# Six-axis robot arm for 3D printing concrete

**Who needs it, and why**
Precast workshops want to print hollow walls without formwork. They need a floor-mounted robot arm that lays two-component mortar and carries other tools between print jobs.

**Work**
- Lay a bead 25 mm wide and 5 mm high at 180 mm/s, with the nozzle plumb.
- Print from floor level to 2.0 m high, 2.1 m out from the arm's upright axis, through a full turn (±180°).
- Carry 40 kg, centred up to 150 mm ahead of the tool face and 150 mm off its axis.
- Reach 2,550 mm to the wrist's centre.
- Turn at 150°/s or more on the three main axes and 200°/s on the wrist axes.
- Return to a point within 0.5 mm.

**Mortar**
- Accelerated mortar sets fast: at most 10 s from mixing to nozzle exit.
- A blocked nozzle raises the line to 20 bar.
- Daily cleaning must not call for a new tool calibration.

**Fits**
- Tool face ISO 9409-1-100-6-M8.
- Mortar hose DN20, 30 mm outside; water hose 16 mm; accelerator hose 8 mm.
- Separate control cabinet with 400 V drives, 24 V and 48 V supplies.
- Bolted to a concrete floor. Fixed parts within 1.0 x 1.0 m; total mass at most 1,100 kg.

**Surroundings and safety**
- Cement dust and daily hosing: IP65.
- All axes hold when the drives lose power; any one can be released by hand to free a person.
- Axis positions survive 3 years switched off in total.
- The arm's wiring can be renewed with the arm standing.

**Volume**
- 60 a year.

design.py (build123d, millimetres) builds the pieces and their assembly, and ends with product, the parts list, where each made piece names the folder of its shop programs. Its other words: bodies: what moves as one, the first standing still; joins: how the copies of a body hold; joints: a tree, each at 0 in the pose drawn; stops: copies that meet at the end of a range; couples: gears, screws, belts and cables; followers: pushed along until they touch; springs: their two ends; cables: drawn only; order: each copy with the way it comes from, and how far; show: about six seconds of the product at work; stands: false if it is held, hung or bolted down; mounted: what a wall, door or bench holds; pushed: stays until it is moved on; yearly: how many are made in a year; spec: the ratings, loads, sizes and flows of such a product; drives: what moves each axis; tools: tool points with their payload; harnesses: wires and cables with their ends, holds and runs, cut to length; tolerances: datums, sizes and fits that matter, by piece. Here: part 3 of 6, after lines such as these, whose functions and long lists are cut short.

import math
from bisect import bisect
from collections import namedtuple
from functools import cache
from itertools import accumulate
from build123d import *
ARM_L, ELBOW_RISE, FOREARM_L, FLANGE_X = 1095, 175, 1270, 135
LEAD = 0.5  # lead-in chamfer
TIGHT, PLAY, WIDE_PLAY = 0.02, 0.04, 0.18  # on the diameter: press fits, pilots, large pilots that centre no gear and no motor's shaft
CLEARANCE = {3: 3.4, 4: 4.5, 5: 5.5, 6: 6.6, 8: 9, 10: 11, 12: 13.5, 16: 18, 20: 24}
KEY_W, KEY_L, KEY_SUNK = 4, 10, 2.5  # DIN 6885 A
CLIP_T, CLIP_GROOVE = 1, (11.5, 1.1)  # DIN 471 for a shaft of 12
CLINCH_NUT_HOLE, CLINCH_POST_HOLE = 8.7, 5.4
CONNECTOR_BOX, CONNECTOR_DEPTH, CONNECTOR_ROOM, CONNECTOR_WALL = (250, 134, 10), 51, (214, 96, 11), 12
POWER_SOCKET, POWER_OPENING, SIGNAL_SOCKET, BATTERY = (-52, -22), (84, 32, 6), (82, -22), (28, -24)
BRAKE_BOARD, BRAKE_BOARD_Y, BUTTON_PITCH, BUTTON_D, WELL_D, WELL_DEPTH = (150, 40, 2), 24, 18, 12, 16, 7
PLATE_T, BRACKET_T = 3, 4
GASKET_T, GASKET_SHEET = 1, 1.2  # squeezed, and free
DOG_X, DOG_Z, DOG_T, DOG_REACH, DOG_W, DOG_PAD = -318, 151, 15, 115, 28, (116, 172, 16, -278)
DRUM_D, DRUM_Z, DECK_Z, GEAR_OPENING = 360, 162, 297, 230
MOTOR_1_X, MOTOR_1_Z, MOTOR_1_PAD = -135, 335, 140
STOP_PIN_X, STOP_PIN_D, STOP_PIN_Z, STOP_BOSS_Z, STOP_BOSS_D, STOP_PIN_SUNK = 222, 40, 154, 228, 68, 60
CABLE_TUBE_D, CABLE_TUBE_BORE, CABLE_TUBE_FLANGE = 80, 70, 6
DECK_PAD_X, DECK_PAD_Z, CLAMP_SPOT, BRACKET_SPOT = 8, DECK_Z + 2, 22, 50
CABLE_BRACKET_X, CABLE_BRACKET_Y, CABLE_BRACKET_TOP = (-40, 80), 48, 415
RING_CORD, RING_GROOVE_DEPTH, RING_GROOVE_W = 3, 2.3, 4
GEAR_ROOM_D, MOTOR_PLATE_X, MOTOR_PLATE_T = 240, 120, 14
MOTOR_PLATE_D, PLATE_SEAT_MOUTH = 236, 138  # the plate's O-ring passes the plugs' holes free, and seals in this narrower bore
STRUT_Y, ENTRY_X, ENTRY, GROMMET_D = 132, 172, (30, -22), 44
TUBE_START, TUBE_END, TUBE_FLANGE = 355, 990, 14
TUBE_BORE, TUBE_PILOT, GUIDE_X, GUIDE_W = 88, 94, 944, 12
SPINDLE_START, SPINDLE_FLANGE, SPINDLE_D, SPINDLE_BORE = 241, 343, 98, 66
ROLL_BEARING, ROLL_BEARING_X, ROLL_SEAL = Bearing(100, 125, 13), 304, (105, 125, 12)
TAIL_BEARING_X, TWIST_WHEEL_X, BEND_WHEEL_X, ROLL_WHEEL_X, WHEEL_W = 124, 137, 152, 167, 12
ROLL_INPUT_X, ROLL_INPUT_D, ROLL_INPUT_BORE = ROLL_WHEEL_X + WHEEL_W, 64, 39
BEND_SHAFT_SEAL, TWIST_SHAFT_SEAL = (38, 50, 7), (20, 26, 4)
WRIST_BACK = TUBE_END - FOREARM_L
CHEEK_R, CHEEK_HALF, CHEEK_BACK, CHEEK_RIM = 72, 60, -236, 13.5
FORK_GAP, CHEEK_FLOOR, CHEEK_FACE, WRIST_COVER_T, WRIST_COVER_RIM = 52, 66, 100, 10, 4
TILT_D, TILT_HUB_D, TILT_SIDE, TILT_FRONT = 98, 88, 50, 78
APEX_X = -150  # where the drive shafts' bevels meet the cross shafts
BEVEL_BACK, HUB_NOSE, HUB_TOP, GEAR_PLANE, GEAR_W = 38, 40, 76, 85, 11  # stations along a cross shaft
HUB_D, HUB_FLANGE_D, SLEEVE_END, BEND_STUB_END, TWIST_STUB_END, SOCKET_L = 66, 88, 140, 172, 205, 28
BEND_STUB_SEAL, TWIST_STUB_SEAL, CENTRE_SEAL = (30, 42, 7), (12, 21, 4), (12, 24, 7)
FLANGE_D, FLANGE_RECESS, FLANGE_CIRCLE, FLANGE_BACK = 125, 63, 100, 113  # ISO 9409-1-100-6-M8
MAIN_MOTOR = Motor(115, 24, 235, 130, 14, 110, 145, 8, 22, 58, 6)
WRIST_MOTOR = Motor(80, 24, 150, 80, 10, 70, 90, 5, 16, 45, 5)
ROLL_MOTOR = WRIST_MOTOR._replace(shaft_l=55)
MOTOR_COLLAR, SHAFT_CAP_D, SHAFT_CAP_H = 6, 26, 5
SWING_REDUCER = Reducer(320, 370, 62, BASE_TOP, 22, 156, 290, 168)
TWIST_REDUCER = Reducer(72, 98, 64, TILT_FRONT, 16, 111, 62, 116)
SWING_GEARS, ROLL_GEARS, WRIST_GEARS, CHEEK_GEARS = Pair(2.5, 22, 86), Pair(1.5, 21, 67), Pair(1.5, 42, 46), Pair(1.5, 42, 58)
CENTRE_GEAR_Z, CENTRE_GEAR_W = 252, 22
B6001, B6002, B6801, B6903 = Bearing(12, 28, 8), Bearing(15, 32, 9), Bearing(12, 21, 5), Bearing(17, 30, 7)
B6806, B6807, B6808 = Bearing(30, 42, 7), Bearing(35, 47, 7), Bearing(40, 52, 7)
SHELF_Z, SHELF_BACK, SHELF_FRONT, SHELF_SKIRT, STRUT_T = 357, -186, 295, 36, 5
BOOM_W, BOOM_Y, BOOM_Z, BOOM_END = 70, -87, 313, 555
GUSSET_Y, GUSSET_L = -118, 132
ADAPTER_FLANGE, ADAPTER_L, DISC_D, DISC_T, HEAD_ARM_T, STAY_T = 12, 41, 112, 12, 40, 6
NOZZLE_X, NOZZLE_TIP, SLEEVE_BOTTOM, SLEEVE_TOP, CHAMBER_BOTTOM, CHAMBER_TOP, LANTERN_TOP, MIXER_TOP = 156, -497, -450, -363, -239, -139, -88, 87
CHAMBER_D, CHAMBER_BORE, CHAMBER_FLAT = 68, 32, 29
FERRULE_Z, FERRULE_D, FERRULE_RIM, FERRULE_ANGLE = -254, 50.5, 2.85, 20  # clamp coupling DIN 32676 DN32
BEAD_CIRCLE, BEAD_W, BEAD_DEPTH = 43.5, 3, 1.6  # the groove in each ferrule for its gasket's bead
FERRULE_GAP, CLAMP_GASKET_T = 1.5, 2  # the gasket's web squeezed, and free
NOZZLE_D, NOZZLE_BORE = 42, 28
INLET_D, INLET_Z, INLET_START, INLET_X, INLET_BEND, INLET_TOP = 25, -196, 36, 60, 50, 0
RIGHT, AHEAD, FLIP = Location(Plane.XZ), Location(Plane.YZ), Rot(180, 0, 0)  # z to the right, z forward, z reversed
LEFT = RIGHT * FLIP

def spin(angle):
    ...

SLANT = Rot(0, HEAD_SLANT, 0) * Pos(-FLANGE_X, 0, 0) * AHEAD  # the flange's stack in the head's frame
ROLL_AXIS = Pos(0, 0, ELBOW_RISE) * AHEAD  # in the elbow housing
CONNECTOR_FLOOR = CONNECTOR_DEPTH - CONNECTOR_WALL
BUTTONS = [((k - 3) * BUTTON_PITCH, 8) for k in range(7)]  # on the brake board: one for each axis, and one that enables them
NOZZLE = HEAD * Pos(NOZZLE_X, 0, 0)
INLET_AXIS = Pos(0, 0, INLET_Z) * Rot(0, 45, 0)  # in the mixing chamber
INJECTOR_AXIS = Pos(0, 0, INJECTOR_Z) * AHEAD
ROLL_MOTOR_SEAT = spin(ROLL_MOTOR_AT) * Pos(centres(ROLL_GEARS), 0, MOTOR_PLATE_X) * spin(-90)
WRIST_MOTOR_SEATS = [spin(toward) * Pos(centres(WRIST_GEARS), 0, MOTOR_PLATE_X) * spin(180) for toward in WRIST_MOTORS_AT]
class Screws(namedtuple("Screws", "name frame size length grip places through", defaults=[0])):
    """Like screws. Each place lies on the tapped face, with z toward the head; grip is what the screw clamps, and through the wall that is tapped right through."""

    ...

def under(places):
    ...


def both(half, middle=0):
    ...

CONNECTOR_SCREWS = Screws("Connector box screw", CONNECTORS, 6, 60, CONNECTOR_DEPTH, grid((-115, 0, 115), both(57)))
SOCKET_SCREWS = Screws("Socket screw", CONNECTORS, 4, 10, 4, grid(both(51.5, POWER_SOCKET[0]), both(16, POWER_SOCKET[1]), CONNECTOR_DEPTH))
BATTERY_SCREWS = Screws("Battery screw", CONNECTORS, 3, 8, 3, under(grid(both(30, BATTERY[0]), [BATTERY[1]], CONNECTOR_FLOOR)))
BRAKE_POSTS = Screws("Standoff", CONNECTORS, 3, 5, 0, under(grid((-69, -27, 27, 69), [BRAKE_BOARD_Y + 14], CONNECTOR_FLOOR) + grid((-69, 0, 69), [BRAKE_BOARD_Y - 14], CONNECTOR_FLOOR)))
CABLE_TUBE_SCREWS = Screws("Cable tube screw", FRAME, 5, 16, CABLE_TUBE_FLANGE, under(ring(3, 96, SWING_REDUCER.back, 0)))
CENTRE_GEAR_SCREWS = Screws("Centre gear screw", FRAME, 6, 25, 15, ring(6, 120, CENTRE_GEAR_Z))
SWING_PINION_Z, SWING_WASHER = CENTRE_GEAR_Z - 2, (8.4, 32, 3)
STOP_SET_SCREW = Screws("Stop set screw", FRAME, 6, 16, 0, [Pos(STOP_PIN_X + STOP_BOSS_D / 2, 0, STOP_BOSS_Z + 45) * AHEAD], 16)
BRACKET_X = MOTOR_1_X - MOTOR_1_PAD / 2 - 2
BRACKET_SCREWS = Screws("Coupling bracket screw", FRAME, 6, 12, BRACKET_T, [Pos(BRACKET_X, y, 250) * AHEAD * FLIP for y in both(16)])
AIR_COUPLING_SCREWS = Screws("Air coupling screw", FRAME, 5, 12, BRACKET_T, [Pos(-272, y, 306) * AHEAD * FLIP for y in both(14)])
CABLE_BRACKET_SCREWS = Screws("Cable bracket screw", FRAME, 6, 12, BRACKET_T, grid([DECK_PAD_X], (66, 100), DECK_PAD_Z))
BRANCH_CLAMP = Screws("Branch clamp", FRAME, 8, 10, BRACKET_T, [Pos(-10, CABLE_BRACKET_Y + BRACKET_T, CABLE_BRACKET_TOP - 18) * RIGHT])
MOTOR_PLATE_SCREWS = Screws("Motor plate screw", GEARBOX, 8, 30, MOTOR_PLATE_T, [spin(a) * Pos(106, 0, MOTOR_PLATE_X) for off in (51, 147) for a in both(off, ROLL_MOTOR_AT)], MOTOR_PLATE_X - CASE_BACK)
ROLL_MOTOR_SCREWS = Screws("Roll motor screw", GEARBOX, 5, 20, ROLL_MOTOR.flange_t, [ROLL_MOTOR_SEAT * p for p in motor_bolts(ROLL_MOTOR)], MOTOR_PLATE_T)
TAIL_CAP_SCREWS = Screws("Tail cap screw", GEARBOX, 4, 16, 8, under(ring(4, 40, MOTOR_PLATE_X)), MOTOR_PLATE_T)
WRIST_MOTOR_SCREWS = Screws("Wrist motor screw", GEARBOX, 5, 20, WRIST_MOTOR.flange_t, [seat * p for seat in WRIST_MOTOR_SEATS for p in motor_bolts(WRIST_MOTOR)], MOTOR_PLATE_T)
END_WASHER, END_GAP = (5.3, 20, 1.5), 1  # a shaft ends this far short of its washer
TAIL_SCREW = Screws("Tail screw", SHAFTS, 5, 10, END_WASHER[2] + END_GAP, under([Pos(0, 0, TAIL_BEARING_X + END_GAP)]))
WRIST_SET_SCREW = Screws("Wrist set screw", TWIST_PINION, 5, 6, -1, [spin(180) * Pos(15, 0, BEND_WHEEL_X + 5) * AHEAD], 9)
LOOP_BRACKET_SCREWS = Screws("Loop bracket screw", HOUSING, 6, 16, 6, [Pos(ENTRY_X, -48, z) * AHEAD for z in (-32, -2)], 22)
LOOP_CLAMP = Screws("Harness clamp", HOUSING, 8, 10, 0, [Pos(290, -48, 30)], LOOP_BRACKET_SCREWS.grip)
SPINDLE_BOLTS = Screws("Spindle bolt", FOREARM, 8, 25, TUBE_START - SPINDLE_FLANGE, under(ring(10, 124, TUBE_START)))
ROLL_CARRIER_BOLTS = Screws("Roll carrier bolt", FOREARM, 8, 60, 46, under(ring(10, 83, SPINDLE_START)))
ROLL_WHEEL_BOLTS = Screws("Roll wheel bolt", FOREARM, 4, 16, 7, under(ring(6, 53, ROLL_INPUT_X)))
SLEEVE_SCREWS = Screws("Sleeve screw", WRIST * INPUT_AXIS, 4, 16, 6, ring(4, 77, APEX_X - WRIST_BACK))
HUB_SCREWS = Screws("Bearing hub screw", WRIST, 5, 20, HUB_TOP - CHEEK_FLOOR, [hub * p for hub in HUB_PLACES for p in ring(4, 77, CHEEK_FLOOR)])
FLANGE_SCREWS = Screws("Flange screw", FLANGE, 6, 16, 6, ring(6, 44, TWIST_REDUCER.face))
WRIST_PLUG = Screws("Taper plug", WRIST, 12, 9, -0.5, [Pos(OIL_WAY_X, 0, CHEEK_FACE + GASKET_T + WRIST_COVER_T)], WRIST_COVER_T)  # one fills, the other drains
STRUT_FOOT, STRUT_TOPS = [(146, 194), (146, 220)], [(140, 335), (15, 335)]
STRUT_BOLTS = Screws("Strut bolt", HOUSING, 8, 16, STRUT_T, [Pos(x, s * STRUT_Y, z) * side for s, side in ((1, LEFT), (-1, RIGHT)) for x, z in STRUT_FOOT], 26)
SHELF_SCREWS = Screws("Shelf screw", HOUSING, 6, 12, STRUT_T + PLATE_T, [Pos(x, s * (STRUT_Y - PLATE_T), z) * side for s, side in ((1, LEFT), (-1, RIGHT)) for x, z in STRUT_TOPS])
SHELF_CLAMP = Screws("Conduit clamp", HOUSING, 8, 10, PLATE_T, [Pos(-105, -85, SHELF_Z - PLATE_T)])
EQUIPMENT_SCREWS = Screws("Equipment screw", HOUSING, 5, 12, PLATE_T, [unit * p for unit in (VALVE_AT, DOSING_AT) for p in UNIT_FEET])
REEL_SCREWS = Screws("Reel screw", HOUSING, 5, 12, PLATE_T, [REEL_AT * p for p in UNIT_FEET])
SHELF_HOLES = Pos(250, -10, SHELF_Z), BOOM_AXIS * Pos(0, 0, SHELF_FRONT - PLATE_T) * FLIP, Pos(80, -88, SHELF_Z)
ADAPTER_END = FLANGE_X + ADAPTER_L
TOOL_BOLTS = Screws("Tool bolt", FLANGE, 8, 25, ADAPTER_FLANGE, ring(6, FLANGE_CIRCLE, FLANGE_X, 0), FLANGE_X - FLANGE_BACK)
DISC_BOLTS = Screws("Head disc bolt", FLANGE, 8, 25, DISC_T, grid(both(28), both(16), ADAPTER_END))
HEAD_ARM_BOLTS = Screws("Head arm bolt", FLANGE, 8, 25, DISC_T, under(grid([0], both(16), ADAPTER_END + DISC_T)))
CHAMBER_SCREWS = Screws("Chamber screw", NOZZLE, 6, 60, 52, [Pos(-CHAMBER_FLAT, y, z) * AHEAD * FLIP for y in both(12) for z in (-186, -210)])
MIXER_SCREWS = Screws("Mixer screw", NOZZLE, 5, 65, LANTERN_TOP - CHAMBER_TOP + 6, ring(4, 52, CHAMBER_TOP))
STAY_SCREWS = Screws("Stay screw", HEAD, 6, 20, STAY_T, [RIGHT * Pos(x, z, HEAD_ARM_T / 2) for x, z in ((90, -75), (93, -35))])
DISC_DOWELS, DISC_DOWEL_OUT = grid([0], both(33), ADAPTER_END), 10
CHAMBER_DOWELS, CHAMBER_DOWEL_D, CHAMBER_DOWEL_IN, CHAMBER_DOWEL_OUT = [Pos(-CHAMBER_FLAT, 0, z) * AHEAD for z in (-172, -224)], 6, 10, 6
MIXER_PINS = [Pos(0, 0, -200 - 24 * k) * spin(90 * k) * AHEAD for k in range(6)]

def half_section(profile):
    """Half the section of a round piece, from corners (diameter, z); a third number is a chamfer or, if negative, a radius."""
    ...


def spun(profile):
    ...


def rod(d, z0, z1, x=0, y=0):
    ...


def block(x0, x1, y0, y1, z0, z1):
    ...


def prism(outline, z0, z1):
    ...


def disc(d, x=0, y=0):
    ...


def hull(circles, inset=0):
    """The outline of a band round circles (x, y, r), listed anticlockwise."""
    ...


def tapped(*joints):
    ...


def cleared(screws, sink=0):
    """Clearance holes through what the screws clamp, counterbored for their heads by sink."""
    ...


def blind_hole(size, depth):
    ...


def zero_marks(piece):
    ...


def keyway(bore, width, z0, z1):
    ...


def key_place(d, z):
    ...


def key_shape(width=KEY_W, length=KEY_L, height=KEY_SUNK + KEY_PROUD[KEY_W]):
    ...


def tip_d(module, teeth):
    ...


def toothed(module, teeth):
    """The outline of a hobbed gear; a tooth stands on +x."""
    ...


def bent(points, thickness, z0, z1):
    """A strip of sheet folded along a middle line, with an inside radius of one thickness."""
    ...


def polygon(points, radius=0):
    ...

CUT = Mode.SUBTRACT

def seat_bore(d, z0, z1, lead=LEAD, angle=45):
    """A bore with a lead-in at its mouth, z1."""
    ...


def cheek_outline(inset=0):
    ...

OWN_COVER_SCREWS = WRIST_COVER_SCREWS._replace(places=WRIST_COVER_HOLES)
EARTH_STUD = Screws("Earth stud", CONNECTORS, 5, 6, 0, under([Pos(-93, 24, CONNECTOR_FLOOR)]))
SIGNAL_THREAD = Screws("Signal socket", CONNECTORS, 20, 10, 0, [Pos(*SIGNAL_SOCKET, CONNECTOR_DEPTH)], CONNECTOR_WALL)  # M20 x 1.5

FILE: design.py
def make_connector_box():
    with BuildPart() as box:
        with BuildSketch(Plane.XY.offset(GASKET_T)):
            RectangleRounded(*CONNECTOR_BOX)
        extrude(amount=CONNECTOR_DEPTH - GASKET_T)
        with BuildSketch():
            RectangleRounded(*CONNECTOR_ROOM)
        extrude(amount=CONNECTOR_FLOOR, mode=CUT)
        with BuildSketch():
            with Locations(POWER_SOCKET):
                RectangleRounded(*POWER_OPENING)
            with Locations([(x, y + BRAKE_BOARD_Y) for x, y in BUTTONS]):
                Circle(BUTTON_D / 2)
        extrude(amount=CONNECTOR_DEPTH, mode=CUT)
        add([rod(WELL_D, CONNECTOR_DEPTH - WELL_DEPTH, CONNECTOR_DEPTH, x, y + BRAKE_BOARD_Y) for x, y in BUTTONS], mode=CUT)  # the wells guard the buttons
        add([*cleared(CONNECTOR_SCREWS), *tapped(SOCKET_SCREWS, BATTERY_SCREWS, BRAKE_POSTS, EARTH_STUD, SIGNAL_THREAD)], mode=CUT)
    return box.part


DOG_PIVOT_D, DOG_PIVOT_L = 12, 16


def make_stop_dog():
    # The stop pin pushes it aside until it meets a dowel, at a swing of 181.4. It is so long and swings so little that, wherever it was left,
    # the pin meets it at least 56 degrees off its length, and no friction under 1.1 can lock it
    with BuildPart() as dog:
        with BuildSketch():
            add(hull([(DOG_REACH, 0, DOG_W / 2), (0, 0, DOG_W / 2)]))
            Circle(19)
            Circle(DOG_PIVOT_D / 2, mode=CUT)
        extrude(amount=DOG_T)
    return dog.part


# ================================================================ turned pieces
CABLE_TUBE_START = SWING_REDUCER.back - CABLE_TUBE_FLANGE
CABLE_TUBE = [(CABLE_TUBE_BORE, CABLE_TUBE_START, -5), (108, CABLE_TUBE_START, 1), (108, SWING_REDUCER.back), (CABLE_TUBE_D - 0.2, SWING_REDUCER.back),
              (CABLE_TUBE_D - 0.2, DECK_Z, 1), (CABLE_TUBE_BORE, DECK_Z, -3)]
O_RINGS = 72, 290  # under the oil and above it
STOP_PIN = [(0, STOP_PIN_Z), (STOP_PIN_D - PLAY, STOP_PIN_Z, 1), (STOP_PIN_D - PLAY, STOP_BOSS_Z + STOP_PIN_SUNK - 2, 1), (0, STOP_BOSS_Z + STOP_PIN_SUNK - 2)]
STOP_PIN_GROOVES = [(STOP_PIN_D - 4, *both(3.2, STOP_SET_SCREW.places[0].position.Z))]
# The reducer's main bearings locate the spindle; the bearing in the nose steadies it, and is free to slide.
SPINDLE_SHOULDER, SPINDLE_WEB = ROLL_BEARING_X + ROLL_BEARING.width, SPINDLE_START + BEND_SHAFT_SEAL[2]
SPINDLE = [(BEND_SHAFT_SEAL[1], SPINDLE_START, LEAD), (SPINDLE_D - PLAY, SPINDLE_START, LEAD), (SPINDLE_D - PLAY, ROLL_BEARING_X - 2), (ROLL_BEARING.journal, ROLL_BEARING_X - 2, LEAD),
           (ROLL_BEARING.journal, SPINDLE_SHOULDER), (ROLL_SEAL[0], SPINDLE_SHOULDER, 1), (ROLL_SEAL[0], SPINDLE_FLANGE - 5), (ROLL_SEAL[0] + 2, SPINDLE_FLANGE - 5), (ROLL_SEAL[0] + 2, SPINDLE_FLANGE, -1.5),
           (142, SPINDLE_FLANGE, LEAD), (142, TUBE_START, LEAD), (TUBE_PILOT - PLAY, TUBE_START), (TUBE_PILOT - PLAY, TUBE_START + 8, LEAD), (SPINDLE_BORE, TUBE_START + 8, LEAD),
           (SPINDLE_BORE, SPINDLE_WEB + 6), (42, SPINDLE_WEB + 6), (42, SPINDLE_WEB), (BEND_SHAFT_SEAL[1], SPINDLE_WEB)]
# The guide keeps the drive tubes on the axis while the wrist is off.
GUIDE_BEARING_X = GUIDE_X + GUIDE_W - B6807.width
SHAFT_GUIDE = [(44, GUIDE_X, 2), (TUBE_PILOT - PLAY, GUIDE_X, LEAD), (TUBE_PILOT - PLAY, GUIDE_X + GUIDE_W, LEAD), (B6807.seat, GUIDE_X + GUIDE_W, LEAD), (B6807.seat, GUIDE_BEARING_X), (44, GUIDE_BEARING_X)]
TAIL_SHOULDER, TAIL_CAP_BACK = 26, MOTOR_PLATE_X - TAIL_CAP_SCREWS.grip
TAIL_CAP = [(0, TAIL_CAP_BACK), (49, TAIL_CAP_BACK, LEAD), (49, MOTOR_PLATE_X), (B6903.outside - 0.1, MOTOR_PLATE_X), (B6903.outside - 0.1, TAIL_BEARING_X, 0.3),
            (TAIL_SHOULDER, TAIL_BEARING_X), (TAIL_SHOULDER, TAIL_CAP_BACK + 3), (0, TAIL_CAP_BACK + 3)]
APEX = FOREARM_L + APEX_X
# Each wrist drive is a shaft and a tube with a keyed socket at both ends, as one piece would be longer than the lathe
DRIVE_TUBE_L = 630
BEND_TUBE_START, TWIST_TUBE_START = (APEX - stub + SOCKET_L - DRIVE_TUBE_L for stub in (BEND_STUB_END, TWIST_STUB_END))
BEND_SHAFT_STEP, TWIST_SHAFT_STEP, TWIST_SHAFT_START = ROLL_INPUT_X + B6806.width, TWIST_WHEEL_X + WHEEL_W, TAIL_BEARING_X + END_GAP


def socket_tube(outside, bore, socket):
    """The tube is keyed and bonded to its shaft; the wrist's keyed stub slides into its other end, so that the wrist comes off as a unit."""
    mouth = [(bore, SOCKET_L + 1), (socket + PLAY, SOCKET_L + 1), (socket + PLAY, 0, 1), (outside, 0, LEAD)]
    return [*mouth, *((d, DRIVE_TUBE_L - z, *edge) for d, z, *edge in reversed(mouth))]


def shaft_end(outside, socket, shoulder, bore=0):
    return [(outside, shoulder), (socket, shoulder), (socket, shoulder + SOCKET_L, LEAD), (bore, shoulder + SOCKET_L)]


# Each lip runs on a raised track, induction-hardened and plunge-ground, which it mounts by a cone of 14 degrees.
# The bend shaft enters its seal from the air side, with its keyseat clear of the lip; the twist seal goes on last, from the tail.
BEND_BORE, TWIST_SEAL_END, TWIST_SHAFT_D = 22, BEND_WHEEL_X + TWIST_SHAFT_SEAL[2], 19
BEND_TRACK, TWIST_TRACK = (SPINDLE_START - 9, SPINDLE_WEB + 4), (TWIST_SHAFT_STEP + 2, TWIST_SEAL_END + 8)
BEND_SHAFT = [(BEND_BORE, TWIST_SEAL_END), (TWIST_SHAFT_SEAL[1], TWIST_SEAL_END), (TWIST_SHAFT_SEAL[1], BEND_WHEEL_X, 0.3), (B6806.journal, BEND_WHEEL_X, LEAD), (B6806.journal, BEND_SHAFT_STEP),
              (B6807.bore, BEND_SHAFT_STEP), (B6807.bore, BEND_TRACK[0] - 6), *((BEND_SHAFT_SEAL[0], z) for z in BEND_TRACK), (B6807.bore, BEND_TRACK[1] + 6),
              *shaft_end(B6807.bore, B6806.journal, BEND_TUBE_START, BEND_BORE)]
TWIST_SHAFT = [(0, TWIST_SHAFT_START), (B6903.bore, TWIST_SHAFT_START, LEAD), (B6903.bore, TWIST_SHAFT_STEP), (TWIST_SHAFT_D, TWIST_SHAFT_STEP), *((TWIST_SHAFT_SEAL[0], z) for z in TWIST_TRACK),
               (TWIST_SHAFT_D, TWIST_TRACK[1] + 2), *shaft_end(TWIST_SHAFT_D, B6801.journal, TWIST_TUBE_START)]
BEND_TUBE, TWIST_TUBE = socket_tube(B6807.bore, 23, B6806.journal), socket_tube(20, 10, B6801.journal)
GUIDE_JOURNAL = GUIDE_BEARING_X - BEND_TUBE_START - 3  # from here on, the tube is turned to slide in the guide's bearing
BEND_TUBE[4:5] = [(B6807.bore, GUIDE_JOURNAL - 2), (B6807.bore - PLAY, GUIDE_JOURNAL), (B6807.bore - PLAY, DRIVE_TUBE_L, LEAD)]
SLEEVE_SEAT = APEX_X - WRIST_BACK
SLEEVE_BEARING, STUB_BEARING = SLEEVE_END - BEND_STUB_SEAL[2] - 1 - B6806.width, BEND_STUB_END - TWIST_STUB_SEAL[2] - 1 - B6801.width

INPUT_SLEEVE = [(B6806.seat, HUB_NOSE, LEAD), (HUB_D - 1, HUB_NOSE, LEAD), (HUB_D - 1, 105), (HUB_D - PLAY, 107), (HUB_D - PLAY, SLEEVE_SEAT), (TUBE_PILOT - PLAY, SLEEVE_SEAT),
                (TUBE_PILOT - PLAY, SLEEVE_SEAT + SLEEVE_SCREWS.grip, LEAD), (56, SLEEVE_SEAT + SLEEVE_SCREWS.grip), (56, SLEEVE_END, LEAD), (B6806.seat, SLEEVE_END, LEAD),
                (B6806.seat, SLEEVE_BEARING), (39, SLEEVE_BEARING), (39, HUB_NOSE + B6806.width), (B6806.seat, HUB_NOSE + B6806.width)]
STUB_START = 25
BEND_STUB = [(22, STUB_START, LEAD), (B6806.journal, STUB_START, LEAD), (B6806.journal, BEVEL_BACK), (33, BEVEL_BACK), (33, HUB_NOSE), (B6806.journal, HUB_NOSE),
             (B6806.journal, BEND_STUB_END, 1.5), (B6801.seat, BEND_STUB_END, LEAD), (B6801.seat, STUB_BEARING),
             (18, STUB_BEARING), (18, HUB_NOSE + B6801.width), (B6801.seat, HUB_NOSE + B6801.width), (B6801.seat, BEVEL_BACK + LEAD), (22, BEVEL_BACK)]
SHAFT_D, SHAFT_COLLAR = B6001.journal, 14.5
TWIST_STUB = [(0, STUB_START), (SHAFT_D, STUB_START, LEAD), (SHAFT_D, BEVEL_BACK), (SHAFT_COLLAR, BEVEL_BACK), (SHAFT_COLLAR, HUB_NOSE), (SHAFT_D, HUB_NOSE),
              (SHAFT_D, TWIST_STUB_END, 2), (0, TWIST_STUB_END)]
CROSS_SHAFT = [*TWIST_STUB[:6], (SHAFT_D, CHEEK_FACE - 1, LEAD), (0, CHEEK_FACE - 1)]
BEVEL_KEY, GEAR_KEY = (STUB_START + BEVEL_BACK) / 2, GEAR_PLANE + GEAR_W / 2
SOCKET_KEY, SOCKET_SLOT = 10, 18  # from the socket's mouth
BEND_SHAFT_KEYS = [key_place(B6806.bore, BEND_WHEEL_X + 12), key_place(B6806.bore, BEND_TUBE_START + SOCKET_KEY)]
TWIST_SHAFT_KEYS = [key_place(B6903.bore, TWIST_WHEEL_X + 5), key_place(B6801.bore, TWIST_TUBE_START + SOCKET_KEY)]
BEND_STUB_KEYS = [key_place(B6806.bore, z) for z in (BEVEL_KEY, BEND_STUB_END - SOCKET_L + SOCKET_KEY)]
TWIST_STUB_KEYS = [key_place(B6001.bore, z) for z in (BEVEL_KEY, TWIST_STUB_END - SOCKET_L + SOCKET_KEY)]
CROSS_SHAFT_KEYS = [key_place(B6001.bore, z) for z in (BEVEL_KEY, GEAR_KEY)]
BEARING_HUB = [(B6001.seat, HUB_NOSE, LEAD), (B6808.journal, HUB_NOSE, LEAD), (B6808.journal, TILT_SIDE), (43, TILT_SIDE), (43, FORK_GAP), (HUB_D - PLAY, FORK_GAP, LEAD), (HUB_D - PLAY, CHEEK_FLOOR),
               (HUB_FLANGE_D, CHEEK_FLOOR), (HUB_FLANGE_D, HUB_TOP, LEAD), (B6001.seat, HUB_TOP, LEAD), (B6001.seat, HUB_TOP - B6001.width), (CENTRE_SEAL[1], HUB_TOP - B6001.width),
               (CENTRE_SEAL[1], HUB_NOSE + B6001.width), (B6001.seat, HUB_NOSE + B6001.width)]
GEAR_SPACER = [(12.5, HUB_TOP), (15.5, HUB_TOP), (15.5, GEAR_PLANE), (12.5, GEAR_PLANE)]
IDLER_BEARING = GEAR_PLANE + 1
IDLER_PIN = [(0, FORK_GAP), (10 - PLAY, FORK_GAP, LEAD), (10 - PLAY, CHEEK_FLOOR), (15.5, CHEEK_FLOOR), (15.5, IDLER_BEARING), (SHAFT_D, IDLER_BEARING),
             (SHAFT_D, CHEEK_FACE - 2, LEAD), (0, CHEEK_FACE - 2)]
GEAR_CLIP, IDLER_CLIP = GEAR_PLANE + GEAR_W, IDLER_BEARING + B6001.width
CROSS_SHAFT_GROOVES, IDLER_PIN_GROOVES = ([(CLIP_GROOVE[0], z, z + CLIP_GROOVE[1])] for z in (GEAR_CLIP, IDLER_CLIP))
TOOL_FLANGE = [(0, TWIST_REDUCER.face), (TWIST_REDUCER.carrier, TWIST_REDUCER.face), (TWIST_REDUCER.carrier, FLANGE_BACK, LEAD), (FLANGE_D, FLANGE_BACK, 4), (FLANGE_D, FLANGE_X, 1),
               (FLANGE_RECESS, FLANGE_X, LEAD), (FLANGE_RECESS, FLANGE_X - 6), (0, FLANGE_X - 6)]
TOOL_FLANGE = [(max(d, 22), *rest) for d, *rest in TOOL_FLANGE]
DOWEL_D, DOWEL = 8, spin(90) * Pos(FLANGE_CIRCLE / 2, 0, FLANGE_X)
HEAD_ADAPTER = [(48, FLANGE_X - 5), (FLANGE_RECESS - PLAY, FLANGE_X - 5, LEAD), (FLANGE_RECESS - PLAY, FLANGE_X), (122, FLANGE_X, LEAD), (122, FLANGE_X + ADAPTER_FLANGE, 1),
                (82, FLANGE_X + ADAPTER_FLANGE, -2), (82, ADAPTER_END, LEAD), (48, ADAPTER_END)]
HEAD_DISC = [(0, ADAPTER_END), (DISC_D, ADAPTER_END, 1), (DISC_D, ADAPTER_END + DISC_T, 1), (0, ADAPTER_END + DISC_T)]
FERRULE_ROOT = FERRULE_RIM + (FERRULE_D - NOZZLE_D) / 2 * math.tan(math.radians(FERRULE_ANGLE))
CHAMBER_NECK = [(FERRULE_D, FERRULE_Z + FERRULE_RIM), (FERRULE_D, CHAMBER_BOTTOM), (NOZZLE_D, CHAMBER_BOTTOM), (NOZZLE_D, FERRULE_Z + FERRULE_ROOT)]
# The lantern's foot backs the whole seal, and what passes the seal leaves by two holes below the bearings
MIXER_SEAL, LANTERN_FOOT, MIXER_BEARINGS, LEAK_FLOOR = (B6002.bore, CHAMBER_BORE, 7), CHAMBER_TOP - 4, (-129, -100), CHAMBER_TOP + 2
# That seal sees only grease. Under it, a flush-faced excluder roofs the bore level with the inlet's mouth, where mortar and washing water sweep it.
# Grease is pressed in between the two at each cleaning, until it comes out under the excluder's lip
EXCLUDER, EXCLUDER_Z, GREASE_ROOM_D = (B6002.bore, 30, 7), -165, 20
GREASE_ROOM = EXCLUDER_Z + EXCLUDER[2], LANTERN_FOOT - MIXER_SEAL[2]
PORT_SUNK, NIPPLE_SPOT = 2, 14
GREASE_NIPPLE = Screws("Grease nipple", NOZZLE, 6, 5, 0, [Pos(0, PORT_SUNK - CHAMBER_D / 2, sum(GREASE_ROOM) / 2) * RIGHT])
GREASE_WAY_D, GREASE_WAY_L = 3, 24
MIXING_CHAMBER = [(CHAMBER_BORE, FERRULE_Z), (FERRULE_D, FERRULE_Z), (FERRULE_D, CHAMBER_BOTTOM), (CHAMBER_D, CHAMBER_BOTTOM, 4), (CHAMBER_D, CHAMBER_TOP, 1), (CHAMBER_BORE, CHAMBER_TOP, LEAD),
                  (CHAMBER_BORE, GREASE_ROOM[1]), (GREASE_ROOM_D, GREASE_ROOM[1]), (GREASE_ROOM_D, GREASE_ROOM[0]), (EXCLUDER[1], GREASE_ROOM[0]), (EXCLUDER[1], EXCLUDER_Z, LEAD), (CHAMBER_BORE, EXCLUDER_Z)]
LANTERN = [(B6002.bore + 1, LANTERN_FOOT), (CHAMBER_BORE - PLAY, LANTERN_FOOT, LEAD), (CHAMBER_BORE - PLAY, CHAMBER_TOP), (CHAMBER_D, CHAMBER_TOP, 1), (CHAMBER_D, LANTERN_TOP, 1),
           (B6002.outside, LANTERN_TOP, LEAD), (B6002.outside, MIXER_BEARINGS[0]), (28, MIXER_BEARINGS[0]), (28, LEAK_FLOOR), (B6002.bore + 1, LEAK_FLOOR)]
# The rotor screws onto the shaft, and tightens as it runs. With the nozzle off it unscrews by its pins, and the shaft draws out of both seals
MIXER_SHAFT_TOP, MIXER_TRACK, ROTOR_TOP, ROTOR_END, ROTOR_D, ROTOR_PILOT = MIXER_BEARINGS[1] + B6002.width, EXCLUDER_Z - 1, EXCLUDER_Z - 3, -330, 14, 10
ROTOR_FLOOR = ROTOR_TOP - 9
ROTOR_THREAD = Screws("Mixer shaft", NOZZLE, 8, 11, 0, [Pos(0, 0, ROTOR_FLOOR)])
MIXER_SHAFT_END, MIXER_SHAFT_RELIEFS = ROTOR_FLOOR - ROTOR_THREAD.length, [(6.2, ROTOR_FLOOR - 2, ROTOR_FLOOR + 1)]
MIXER_ROTOR = [(0, ROTOR_END), (ROTOR_D, ROTOR_END, 1), (ROTOR_D, ROTOR_TOP), (ROTOR_PILOT, ROTOR_TOP, LEAD), (ROTOR_PILOT, ROTOR_FLOOR), (0, ROTOR_FLOOR)]
MIXER_MOTOR_SHAFT, MIXER_SOCKET, MIXER_FLAT, MIXER_PIN_D, MIXER_PIN_L, MIXER_COLLAR = 8, 27, 3.5, 4, 28, 19
MIXER_SHAFT = [(0, MIXER_SHAFT_END), (ROTOR_THREAD.size, MIXER_SHAFT_END, 1), (ROTOR_THREAD.size, ROTOR_FLOOR + 1), (ROTOR_PILOT - PLAY, ROTOR_FLOOR + 1, LEAD), (ROTOR_PILOT - PLAY, ROTOR_TOP),
               (ROTOR_D, ROTOR_TOP), (B6002.journal, MIXER_TRACK), (B6002.journal, MIXER_BEARINGS[0] + B6002.width),
               (MIXER_COLLAR, MIXER_BEARINGS[0] + B6002.width), (MIXER_COLLAR, MIXER_BEARINGS[1]), (B6002.journal, MIXER_BEARINGS[1]), (B6002.journal, MIXER_SHAFT_TOP, LEAD), (0, MIXER_SHAFT_TOP)]
MIXER_SET_SCREW = Screws("Mixer set screw", NOZZLE, 4, 6, 0, [Pos(MIXER_COLLAR / 2, 0, -110) * AHEAD], 7)
LANTERN_HOLE_D, LANTERN_HOLES = 5, [spin(a) * Pos(CHAMBER_D / 2, 0, z) * AHEAD for a, z in ((0, MIXER_SET_SCREW.places[0].position.Z), (90, LEAK_FLOOR + 3), (-90, LEAK_FLOOR + 3))]
# Each spigot ends on a flat ring that is flush with the bore, so that no mortar reaches a thread
NOZZLE_THREAD, TIP_THREAD, TIP_BORE, FINE_PITCH, SPIGOT_THREAD, SOCKET_THREAD, SPIGOT_L = 36, 20, 12, 1.5, 15, 18, 20
NOZZLE_TOP, SLEEVE_FLOOR, TIP_FLOOR = FERRULE_Z - FERRULE_GAP, SLEEVE_TOP - SPIGOT_L - GASKET_T, SLEEVE_BOTTOM + SPIGOT_L + GASKET_T


def spigot(size, z, out):
    """From the shoulder at z to the end."""
    return [(size, z), (size, z + out * (SPIGOT_THREAD - 1)), (size - 2, z + out * SPIGOT_THREAD), (size - 2, z + out * SPIGOT_L)]


def threaded_socket(size, z, inward):
    """From the mouth at z to the floor."""
    return [(size, z), (size, z + inward * SOCKET_THREAD), (size - FINE_PITCH, z + inward * SOCKET_THREAD), (size - FINE_PITCH, z + inward * (SPIGOT_L + GASKET_T))]


NOZZLE_TUBE = [(NOZZLE_BORE, SLEEVE_TOP - SPIGOT_L), *spigot(NOZZLE_THREAD, SLEEVE_TOP, -1)[::-1], (NOZZLE_D, SLEEVE_TOP), (NOZZLE_D, NOZZLE_TOP - FERRULE_ROOT), (FERRULE_D, NOZZLE_TOP - FERRULE_RIM),
               (FERRULE_D, NOZZLE_TOP), (CHAMBER_BORE, NOZZLE_TOP), (CHAMBER_BORE, ROTOR_END - 8), (NOZZLE_BORE, ROTOR_END - 16)]
NOZZLE_TUBE_RELIEFS = [(33.6, SLEEVE_TOP - 3, SLEEVE_TOP)]
NOZZLE_SLEEVE = [(38, SLEEVE_BOTTOM, 1), (48, SLEEVE_BOTTOM + 45), (48, SLEEVE_TOP, 1), *threaded_socket(NOZZLE_THREAD, SLEEVE_TOP, -1), (NOZZLE_BORE, SLEEVE_FLOOR), (TIP_BORE, SLEEVE_FLOOR - 16),
                 (TIP_BORE, TIP_FLOOR), *threaded_socket(TIP_THREAD, SLEEVE_BOTTOM, 1)[::-1]]
TIP = [(TIP_BORE, NOZZLE_TIP), (20, NOZZLE_TIP), (24, NOZZLE_TIP + 15), (24, SLEEVE_BOTTOM), *spigot(TIP_THREAD, SLEEVE_BOTTOM, 1), (TIP_BORE, SLEEVE_BOTTOM + SPIGOT_L)]
TIP_RELIEFS = [(17.6, SLEEVE_BOTTOM, SLEEVE_BOTTOM + 3)]
FLATS_W, TUBE_FLATS, SLEEVE_FLATS, TIP_FLATS = 12, (36, SLEEVE_TOP + 10), (41, SLEEVE_FLOOR - 10), (21, SLEEVE_BOTTOM - 12)  # across, and where


def ring_groove(bore, z):
    return bore - 2 * RING_GROOVE_DEPTH, *both(RING_GROOVE_W / 2, z)


CABLE_TUBE_GROOVES = [ring_groove(CABLE_TUBE_D, z) for z in O_RINGS]


def spanner_flats(across, z):
    return [spin(a) * block(across / 2, across, -across, across, *both(FLATS_W / 2, z)) for a in (0, 180)]


def grooves(rows):
    return [spun([(d, z0), (d + 20, z0), (d + 20, z1), (d, z1)]) for d, z0, z1 in rows]


def beads(proud=0):
    """The ring that fills the grooves of both ferrules."""
    section = hull([(BEAD_CIRCLE / 2, z, BEAD_W / 2) for z in both(FERRULE_GAP / 2 + BEAD_DEPTH + proud - BEAD_W / 2, FERRULE_Z - FERRULE_GAP / 2)])
    return Solid.revolve(Plane.XZ * section, 360, Axis.Z)


def keyseats(places):
    return [p * key_shape() for p in places]


def socket_slots():
    """The open slot for the key in each end of a drive tube."""
    return [Pos(0, 0, end) * AHEAD * key_shape(KEY_W, 2 * SOCKET_SLOT, 20) for end in (0, DRIVE_TUBE_L)]


def turned(profile, *cuts):
    with BuildPart() as piece:
        revolve(half_section(profile))
        for cut in cuts:
            add(cut, mode=CUT)
    return piece.part


def make_cable_tube():
    return turned(CABLE_TUBE, grooves(CABLE_TUBE_GROOVES), cleared(CABLE_TUBE_SCREWS))


def make_stop_pin():
    return turned(STOP_PIN, grooves(STOP_PIN_GROOVES))


def make_spindle():
    return turned(SPINDLE, cleared(SPINDLE_BOLTS), tapped(ROLL_CARRIER_BOLTS))


def make_shaft_guide():
    return turned(SHAFT_GUIDE)


def make_tail_cap():
    return turned(TAIL_CAP, cleared(TAIL_CAP_SCREWS))


def make_bend_shaft():
    return turned(BEND_SHAFT, keyseats(BEND_SHAFT_KEYS))


def make_twist_shaft():
    return turned(TWIST_SHAFT, keyseats(TWIST_SHAFT_KEYS), tapped(TAIL_SCREW))


def make_bend_tube():
    return turned(BEND_TUBE, socket_slots())


def make_twist_tube():
    return turned(TWIST_TUBE, socket_slots())


def make_input_sleeve():
    return turned(INPUT_SLEEVE, cleared(SLEEVE_SCREWS))


def make_bend_stub():
    return turned(BEND_STUB, keyseats(BEND_STUB_KEYS))


def make_twist_stub():
    return turned(TWIST_STUB, keyseats(TWIST_STUB_KEYS))


@cache
def make_cross_shaft():
    return turned(CROSS_SHAFT, grooves(CROSS_SHAFT_GROOVES), keyseats(CROSS_SHAFT_KEYS))


OWN_HUB_SCREWS = HUB_SCREWS.only(8).at(LEFT.inverse())


@cache
def make_bearing_hub():
    return turned(BEARING_HUB, cleared(OWN_HUB_SCREWS))


@cache
def make_gear_spacer():
    return turned(GEAR_SPACER)


@cache
def make_idler_pin():
    return turned(IDLER_PIN, grooves(IDLER_PIN_GROOVES))


def make_tool_flange():
    return turned(TOOL_FLANGE, cleared(FLANGE_SCREWS, 7), tapped(TOOL_BOLTS), DOWEL * rod(DOWEL_D, FLANGE_BACK - FLANGE_X, 0), zero_marks("Tool flange"))


def make_head_adapter():
    return turned(HEAD_ADAPTER, cleared(TOOL_BOLTS), tapped(DISC_BOLTS), DOWEL * rod(DOWEL_D + TIGHT, 0, ADAPTER_FLANGE), [p * blind_hole(DOWEL_D + TIGHT, DISC_DOWEL_OUT + 1) for p in DISC_DOWELS])


def make_head_disc():
    return turned(HEAD_DISC, cleared(DISC_BOLTS), cleared(HEAD_ARM_BOLTS), [p * rod(DOWEL_D, 0, DISC_T) for p in DISC_DOWELS])


INJECTOR_PORT = Screws("Injector", NOZZLE, 12, 16, 0, [INJECTOR_AXIS * Pos(0, 0, CHAMBER_D / 2 - PORT_SUNK)], 20)  # its tip is flush with the bore
INLET_BORE = 21


def make_mixing_chamber():
    with BuildPart() as chamber:
        revolve(half_section(MIXING_CHAMBER))
        revolve(half_section(CHAMBER_NECK), mode=CUT)
        add(block(-CHAMBER_D, -CHAMBER_FLAT, -30, 30, CHAMBER_BOTTOM, CHAMBER_TOP), mode=CUT)
        add([INLET_AXIS * rod(INLET_BORE, 0, 70), INLET_AXIS * rod(INLET_D + 0.2, INLET_START, 70)], mode=CUT)
        add([INJECTOR_PORT.places[0] * rod(22, 0, 5), *(p * blind_hole(CHAMBER_DOWEL_D + TIGHT, CHAMBER_DOWEL_OUT + 1) for p in under(CHAMBER_DOWELS))], mode=CUT)
        add([GREASE_NIPPLE.places[0] * rod(*hole) for hole in ((NIPPLE_SPOT, 0, 5), (GREASE_WAY_D, -GREASE_WAY_L, 0))], mode=CUT)
        add([*tapped(CHAMBER_SCREWS, MIXER_SCREWS, INJECTOR_PORT, GREASE_NIPPLE), beads()], mode=CUT)
    return chamber.part


INLET_CORNER = (INLET_X, INLET_Z + INLET_X)


def make_inlet_pipe():
    start = Plane(INLET_AXIS * Pos(0, 0, INLET_START))
    with BuildPart() as pipe:
        with BuildLine(Plane.XZ):
            FilletPolyline((start.origin.X, start.origin.Z), INLET_CORNER, (INLET_X, INLET_TOP), radius=INLET_BEND)
        with BuildSketch(start):
            Circle(INLET_D / 2)
            Circle(INLET_BORE / 2, mode=CUT)
        sweep()
    return pipe.part


def make_lantern():
    return turned(LANTERN, cleared(MIXER_SCREWS), [p * rod(LANTERN_HOLE_D, -22, 0) for p in LANTERN_HOLES])


def make_mixer_shaft():
    return turned(MIXER_SHAFT, Pos(0, 0, MIXER_SHAFT_TOP) * blind_hole(MIXER_MOTOR_SHAFT, MIXER_SOCKET), tapped(MIXER_SET_SCREW), grooves(MIXER_SHAFT_RELIEFS))


def make_mixer_rotor():
    return turned(MIXER_ROTOR, tapped(ROTOR_THREAD), [p * rod(MIXER_PIN_D, *both(ROTOR_D)) for p in MIXER_PINS])


def make_nozzle_tube():
    return turned(NOZZLE_TUBE, grooves(NOZZLE_TUBE_RELIEFS), spanner_flats(*TUBE_FLATS), beads())


def make_nozzle_sleeve():
    return turned(NOZZLE_SLEEVE, spanner_flats(*SLEEVE_FLATS))


def make_nozzle_tip():
    return turned(TIP, grooves(TIP_RELIEFS), spanner_flats(*TIP_FLATS))


def head_arm_outline():
    top, heel = ((SLANT * Pos(0, side * (DISC_D / 2 - 5), ADAPTER_END + DISC_T)).position for side in (1, -1))
    front = NOZZLE_X - CHAMBER_FLAT
    back, bottom = front - CHAMBER_SCREWS.grip, CHAMBER_BOTTOM + 7
    with BuildSketch() as side:
        add(polygon([(top.X, top.Z), (heel.X, heel.Z), (38, -102), (back, -174), (back, bottom), (front, bottom), (front, -160), (front - 12, -135), (front - 14, -16)]))
        fillet([v for v in side.vertices() if round(v.Y) in (-102, -135, -174)], 12)
    return side.sketch.face()


def make_head_arm():
    with BuildPart() as arm:
        extrude(RIGHT * head_arm_outline(), HEAD_ARM_T / 2, both=True)
        add([*tapped(HEAD_ARM_BOLTS.at(SLANT), STAY_SCREWS), *cleared(CHAMBER_SCREWS.at(Pos(NOZZLE_X, 0, 0)))], mode=CUT)
        add([SLANT * p * Pos(0, 0, DISC_T) * FLIP * blind_hole(DOWEL_D + TIGHT, DISC_DOWEL_OUT + 1) for p in DISC_DOWELS], mode=CUT)
        add([Pos(NOZZLE_X, 0, 0) * p * blind_hole(CHAMBER_DOWEL_D, CHAMBER_DOWEL_IN) for p in CHAMBER_DOWELS], mode=CUT)
    return arm.part


WRIST_COVER_BEVEL, WRIST_BOSS_D, WRIST_BOSS_H, WRIST_BOSS_BEVEL = 4, 104, 3, 1.5


@cache
def make_wrist_cover():
    seat = Pos(0, 0, CHEEK_FACE + GASKET_T)
    with BuildPart() as cover:
        extrude(seat * cheek_outline(3), WRIST_COVER_RIM)
        extrude(seat * cheek_outline(CHEEK_RIM), WRIST_COVER_T)
        chamfer(cover.edges().group_by(Axis.Z)[-1], WRIST_COVER_BEVEL)
        extrude(seat * disc(WRIST_BOSS_D), WRIST_COVER_T + WRIST_BOSS_H)
        chamfer(cover.edges().group_by(Axis.Z)[-1], WRIST_BOSS_BEVEL)
        add([*cleared(OWN_COVER_SCREWS), *tapped(WRIST_PLUG)], mode=CUT)
    return cover.part


MOTOR_PLATE_TOP, PLATE_RING_X = MOTOR_PLATE_X + MOTOR_PLATE_T, MOTOR_PLATE_X + MOTOR_PLATE_T / 2 + 1
MOTOR_PLATE = [(0, MOTOR_PLATE_X), (MOTOR_PLATE_D - PLAY, MOTOR_PLATE_X, LEAD), (MOTOR_PLATE_D - PLAY, MOTOR_PLATE_TOP, LEAD), (0, MOTOR_PLATE_TOP)]
MOTOR_PLATE_GROOVES = [ring_groove(MOTOR_PLATE_D, PLATE_RING_X)]
MOTOR_PLATE_BORES = [(WRIST_MOTOR.pilot, seat.position.X, seat.position.Y) for seat in (ROLL_MOTOR_SEAT, *WRIST_MOTOR_SEATS)]


def make_motor_plate():
    with BuildPart() as plate_:
        revolve(half_section(MOTOR_PLATE))
        add(grooves(MOTOR_PLATE_GROOVES), mode=CUT)
        add([rod(d, MOTOR_PLATE_X, MOTOR_PLATE_TOP, x, y) for d, x, y in MOTOR_PLATE_BORES], mode=CUT)
        add([seat_bore(B6903.seat, TAIL_BEARING_X + B6903.width, MOTOR_PLATE_X), rod(TAIL_SHOULDER, MOTOR_PLATE_X, MOTOR_PLATE_TOP)], mode=CUT)
        add([*cleared(MOTOR_PLATE_SCREWS), *tapped(ROLL_MOTOR_SCREWS, WRIST_MOTOR_SCREWS, TAIL_CAP_SCREWS)], mode=CUT)
    return plate_.part


# ================================================================ spur gears
# All lie ahead of a reducer, which divides their backlash. The teeth stay as hobbed and hardened, as the shop grinds none
def gear_blank(module, teeth, bore, z0, z1, hub=None):
    """A toothed disc from z0 to z1; hub is (diameter, the station where it ends)."""
    rim = [(tip_d(module, teeth), z0), (tip_d(module, teeth), z1)]
    if hub:
        d, end = hub
        rim = [*rim, (d, z1), (d, end, LEAD)] if end > z1 else [(d, end, LEAD), (d, z0), *rim]
    return [(bore, rim[0][1], LEAD), *rim, (bore, rim[-1][1], LEAD)]


Gear = namedtuple("Gear", "module teeth z0 z1 bore key profile")


def gear(module, teeth, z0, z1, bore, key=0, hub=None):
    return Gear(module, teeth, z0, z1, bore, key, gear_blank(module, teeth, bore, z0, z1, hub))


CENTRE_GEAR = gear(SWING_GEARS.module, SWING_GEARS.wheel, CENTRE_GEAR_Z, CENTRE_GEAR_Z + CENTRE_GEAR_W, 100)
WEB_TOP = CENTRE_GEAR_Z + CENTRE_GEAR_SCREWS.grip
CENTRE_GEAR.profile[-1:] = [(180, CENTRE_GEAR.z1, LEAD), (180, WEB_TOP, -2), (CENTRE_GEAR.bore, WEB_TOP, LEAD)]
# An end screw draws each of these two pinions up against its motor's collar.
SWING_PINION_GEAR = gear(SWING_GEARS.module, SWING_GEARS.pinion, SWING_PINION_Z, CENTRE_GEAR_Z + 26, MAIN_MOTOR.shaft - TIGHT, MAIN_MOTOR.key, (42, MOTOR_1_Z - MOTOR_COLLAR))
ROLL_PINION_GEAR = gear(ROLL_GEARS.module, ROLL_GEARS.pinion, ROLL_WHEEL_X, ROLL_INPUT_X, ROLL_MOTOR.shaft, ROLL_MOTOR.key, (26, MOTOR_PLATE_X + MOTOR_COLLAR))
ROLL_WASHER_X = MOTOR_PLATE_X + ROLL_MOTOR.shaft_l + END_GAP  # sunk, so that the screw's head clears the reducer
ROLL_PINION_GEAR.profile[-1:] = [(END_WASHER[1] + 1, ROLL_INPUT_X), (END_WASHER[1] + 1, ROLL_WASHER_X), (ROLL_MOTOR.shaft, ROLL_WASHER_X, LEAD)]
WRIST_PINION_GEAR = gear(WRIST_GEARS.module, WRIST_GEARS.pinion, TWIST_WHEEL_X, TWIST_SHAFT_STEP, WRIST_MOTOR.shaft, WRIST_MOTOR.key, (30, BEND_WHEEL_X + WHEEL_W))
BEND_WHEEL = gear(WRIST_GEARS.module, WRIST_GEARS.wheel, BEND_WHEEL_X, BEND_WHEEL_X + WHEEL_W, B6806.bore - TIGHT, KEY_W, (37.5, ROLL_INPUT_X))

TWIST_WHEEL = gear(WRIST_GEARS.module, WRIST_GEARS.wheel, TWIST_WHEEL_X, TWIST_SHAFT_STEP, B6903.bore - TIGHT, KEY_W, (24.5, TAIL_BEARING_X + B6903.width))
CHEEK_GEAR = gear(*CHEEK_GEARS[:2], GEAR_PLANE, GEAR_PLANE + GEAR_W, B6001.bore + TIGHT, KEY_W)  # slides on by hand, between its spacer and its circlip
IDLER_GEAR = gear(CHEEK_GEARS.module, CHEEK_GEARS.wheel, GEAR_PLANE, GEAR_PLANE + GEAR_W, B6001.outside + PLAY)
ROLL_HUB_END, ROLL_WEB = ROLL_INPUT_X + 4, ROLL_INPUT_X - ROLL_WHEEL_BOLTS.grip
ROLL_WHEEL = gear(ROLL_GEARS.module, ROLL_GEARS.wheel, ROLL_WHEEL_X, ROLL_INPUT_X, ROLL_INPUT_D + PLAY, 0, (76, ROLL_HUB_END))  # its web shuts the bend shaft's bearing in
ROLL_WHEEL.profile[:1] = [(ROLL_WHEEL.bore, ROLL_INPUT_X), (ROLL_INPUT_BORE, ROLL_INPUT_X), (ROLL_INPUT_BORE, ROLL_WEB), (80, ROLL_WEB, -2), (80, ROLL_WHEEL_X, LEAD)]


def hobbed(g, *cuts):
    with BuildPart() as wheel:
        under_roots = tip_d(g.module, g.teeth) - 5 * g.module
        revolve(half_section([(min(d, under_roots), *rest) for d, *rest in g.profile]))
        if g.key:
            add(keyway(g.bore, g.key, g.profile[0][1], max(p[1] for p in g.profile)), mode=CUT)
        for cut in cuts:
            add(cut, mode=CUT)
        add(prism(Face(toothed(g.module, g.teeth).outer_wire(), [Wire.make_circle(under_roots / 2)]), g.z0, g.z1))
    return wheel.part


def make_centre_gear():
    return hobbed(CENTRE_GEAR, cleared(CENTRE_GEAR_SCREWS))


def make_swing_pinion():
    return hobbed(SWING_PINION_GEAR)


def make_roll_wheel():
    return hobbed(ROLL_WHEEL, cleared(ROLL_WHEEL_BOLTS))


def make_roll_pinion():
    return hobbed(ROLL_PINION_GEAR)


@cache
def make_wrist_pinion():
    return hobbed(WRIST_PINION_GEAR, tapped(WRIST_SET_SCREW))


def make_bend_wheel():
    return hobbed(BEND_WHEEL)


def make_twist_wheel():
    return hobbed(TWIST_WHEEL)


@cache
def make_cheek_gear():
    return hobbed(CHEEK_GEAR)


@cache
def make_idler_gear():
    return hobbed(IDLER_GEAR)


# ================================================================ brackets and the equipment shelf
HALF_T = PLATE_T / 2


def make_coupling_bracket():
    front, back = BRACKET_X - BRACKET_T / 2, AIR_COUPLING_SCREWS.places[0].position.X - BRACKET_T / 2
    with BuildPart() as bracket:
        add(RIGHT * bent([(front, 259), (front, 214), (back, 214), (back, 335)], BRACKET_T, -28, 28))
        add([*cleared(BRACKET_SCREWS), *cleared(AIR_COUPLING_SCREWS)], mode=CUT)
        add([p * rod(12, 20, 80) for p in BRACKET_SCREWS.places], mode=CUT)  # for the driver
    return bracket.part


def make_cable_bracket():
    side, foot = CABLE_BRACKET_Y + BRACKET_T / 2, DECK_PAD_Z + BRACKET_T / 2
    with BuildPart() as bracket:
        add(AHEAD * bent([(side, CABLE_BRACKET_TOP), (side, foot), (114, foot)], BRACKET_T, *CABLE_BRACKET_X))
        fillet(bracket.edges().filter_by(Axis.Y).group_by(Axis.Z)[-1], 12)
        add([*cleared(CABLE_BRACKET_SCREWS), *cleared(BRANCH_CLAMP)], mode=CUT)
    return bracket.part


def make_loop_bracket():
    t, clamp = LOOP_BRACKET_SCREWS.grip, LOOP_CLAMP.places[0].position
    with BuildPart() as bracket:
        add(RIGHT * bent([(ENTRY_X + t / 2, -46), (ENTRY_X + t / 2, clamp.Z - t / 2), (clamp.X + 18, clamp.Z - t / 2)], t, *both(18, -clamp.Y)))
        add([*cleared(LOOP_BRACKET_SCREWS), *tapped(LOOP_CLAMP)], mode=CUT)
    return bracket.part


def make_shelf():
    top, back, front, side = SHELF_Z - HALF_T, SHELF_BACK + HALF_T, SHELF_FRONT - HALF_T, STRUT_Y - HALF_T
    with BuildPart() as shelf:
        add(RIGHT * bent([(back, 125), (back, top), (front, top), (front, BOOM_Z - BOOM_W / 2 - 4)], PLATE_T, *both(STRUT_Y - 7)))
        add(AHEAD * bent([(-side, SHELF_Z - SHELF_SKIRT), (-side, top), (side, top), (side, SHELF_Z - SHELF_SKIRT)], PLATE_T, SHELF_BACK + 12, SHELF_FRONT - 12))
        add(ROLL_AXIS * rod(222, SHELF_FRONT - 10, SHELF_FRONT + 1), mode=CUT)
        add([p * rod(d, -PLATE_T, 0) for d, places in ((GROMMET_D, SHELF_HOLES), (CLINCH_NUT_HOLE, under(SHELF_SCREWS.places))) for p in places], mode=CUT)
        add([*cleared(EQUIPMENT_SCREWS), *cleared(REEL_SCREWS), *cleared(SHELF_CLAMP)], mode=CUT)
    return shelf.part


def make_gusset():
    top, front, low = SHELF_Z - PLATE_T, SHELF_FRONT - PLATE_T, BOOM_Z - BOOM_W / 2
    with BuildPart() as gusset:  # backs the boom
        with BuildSketch():
            add(polygon([(front, low), (front, top - 6), (front - 6, top), (front - GUSSET_L, top), (front - GUSSET_L, top - 10), (front - 10, low)]))
        extrude(amount=BRACKET_T)
    return gusset.part


@cache
def make_strut():
    with BuildPart() as strut:
        with BuildSketch():
            add([hull([(*STRUT_FOOT[0], 14), (*top, 13)]) for top in STRUT_TOPS])
            with Locations(STRUT_FOOT):
                Circle(CLEARANCE[STRUT_BOLTS.size] / 2, mode=CUT)
            with Locations(STRUT_TOPS):
                Circle(CLEARANCE[SHELF_SCREWS.size] / 2, mode=CUT)
        extrude(amount=STRUT_T)
    return strut.part
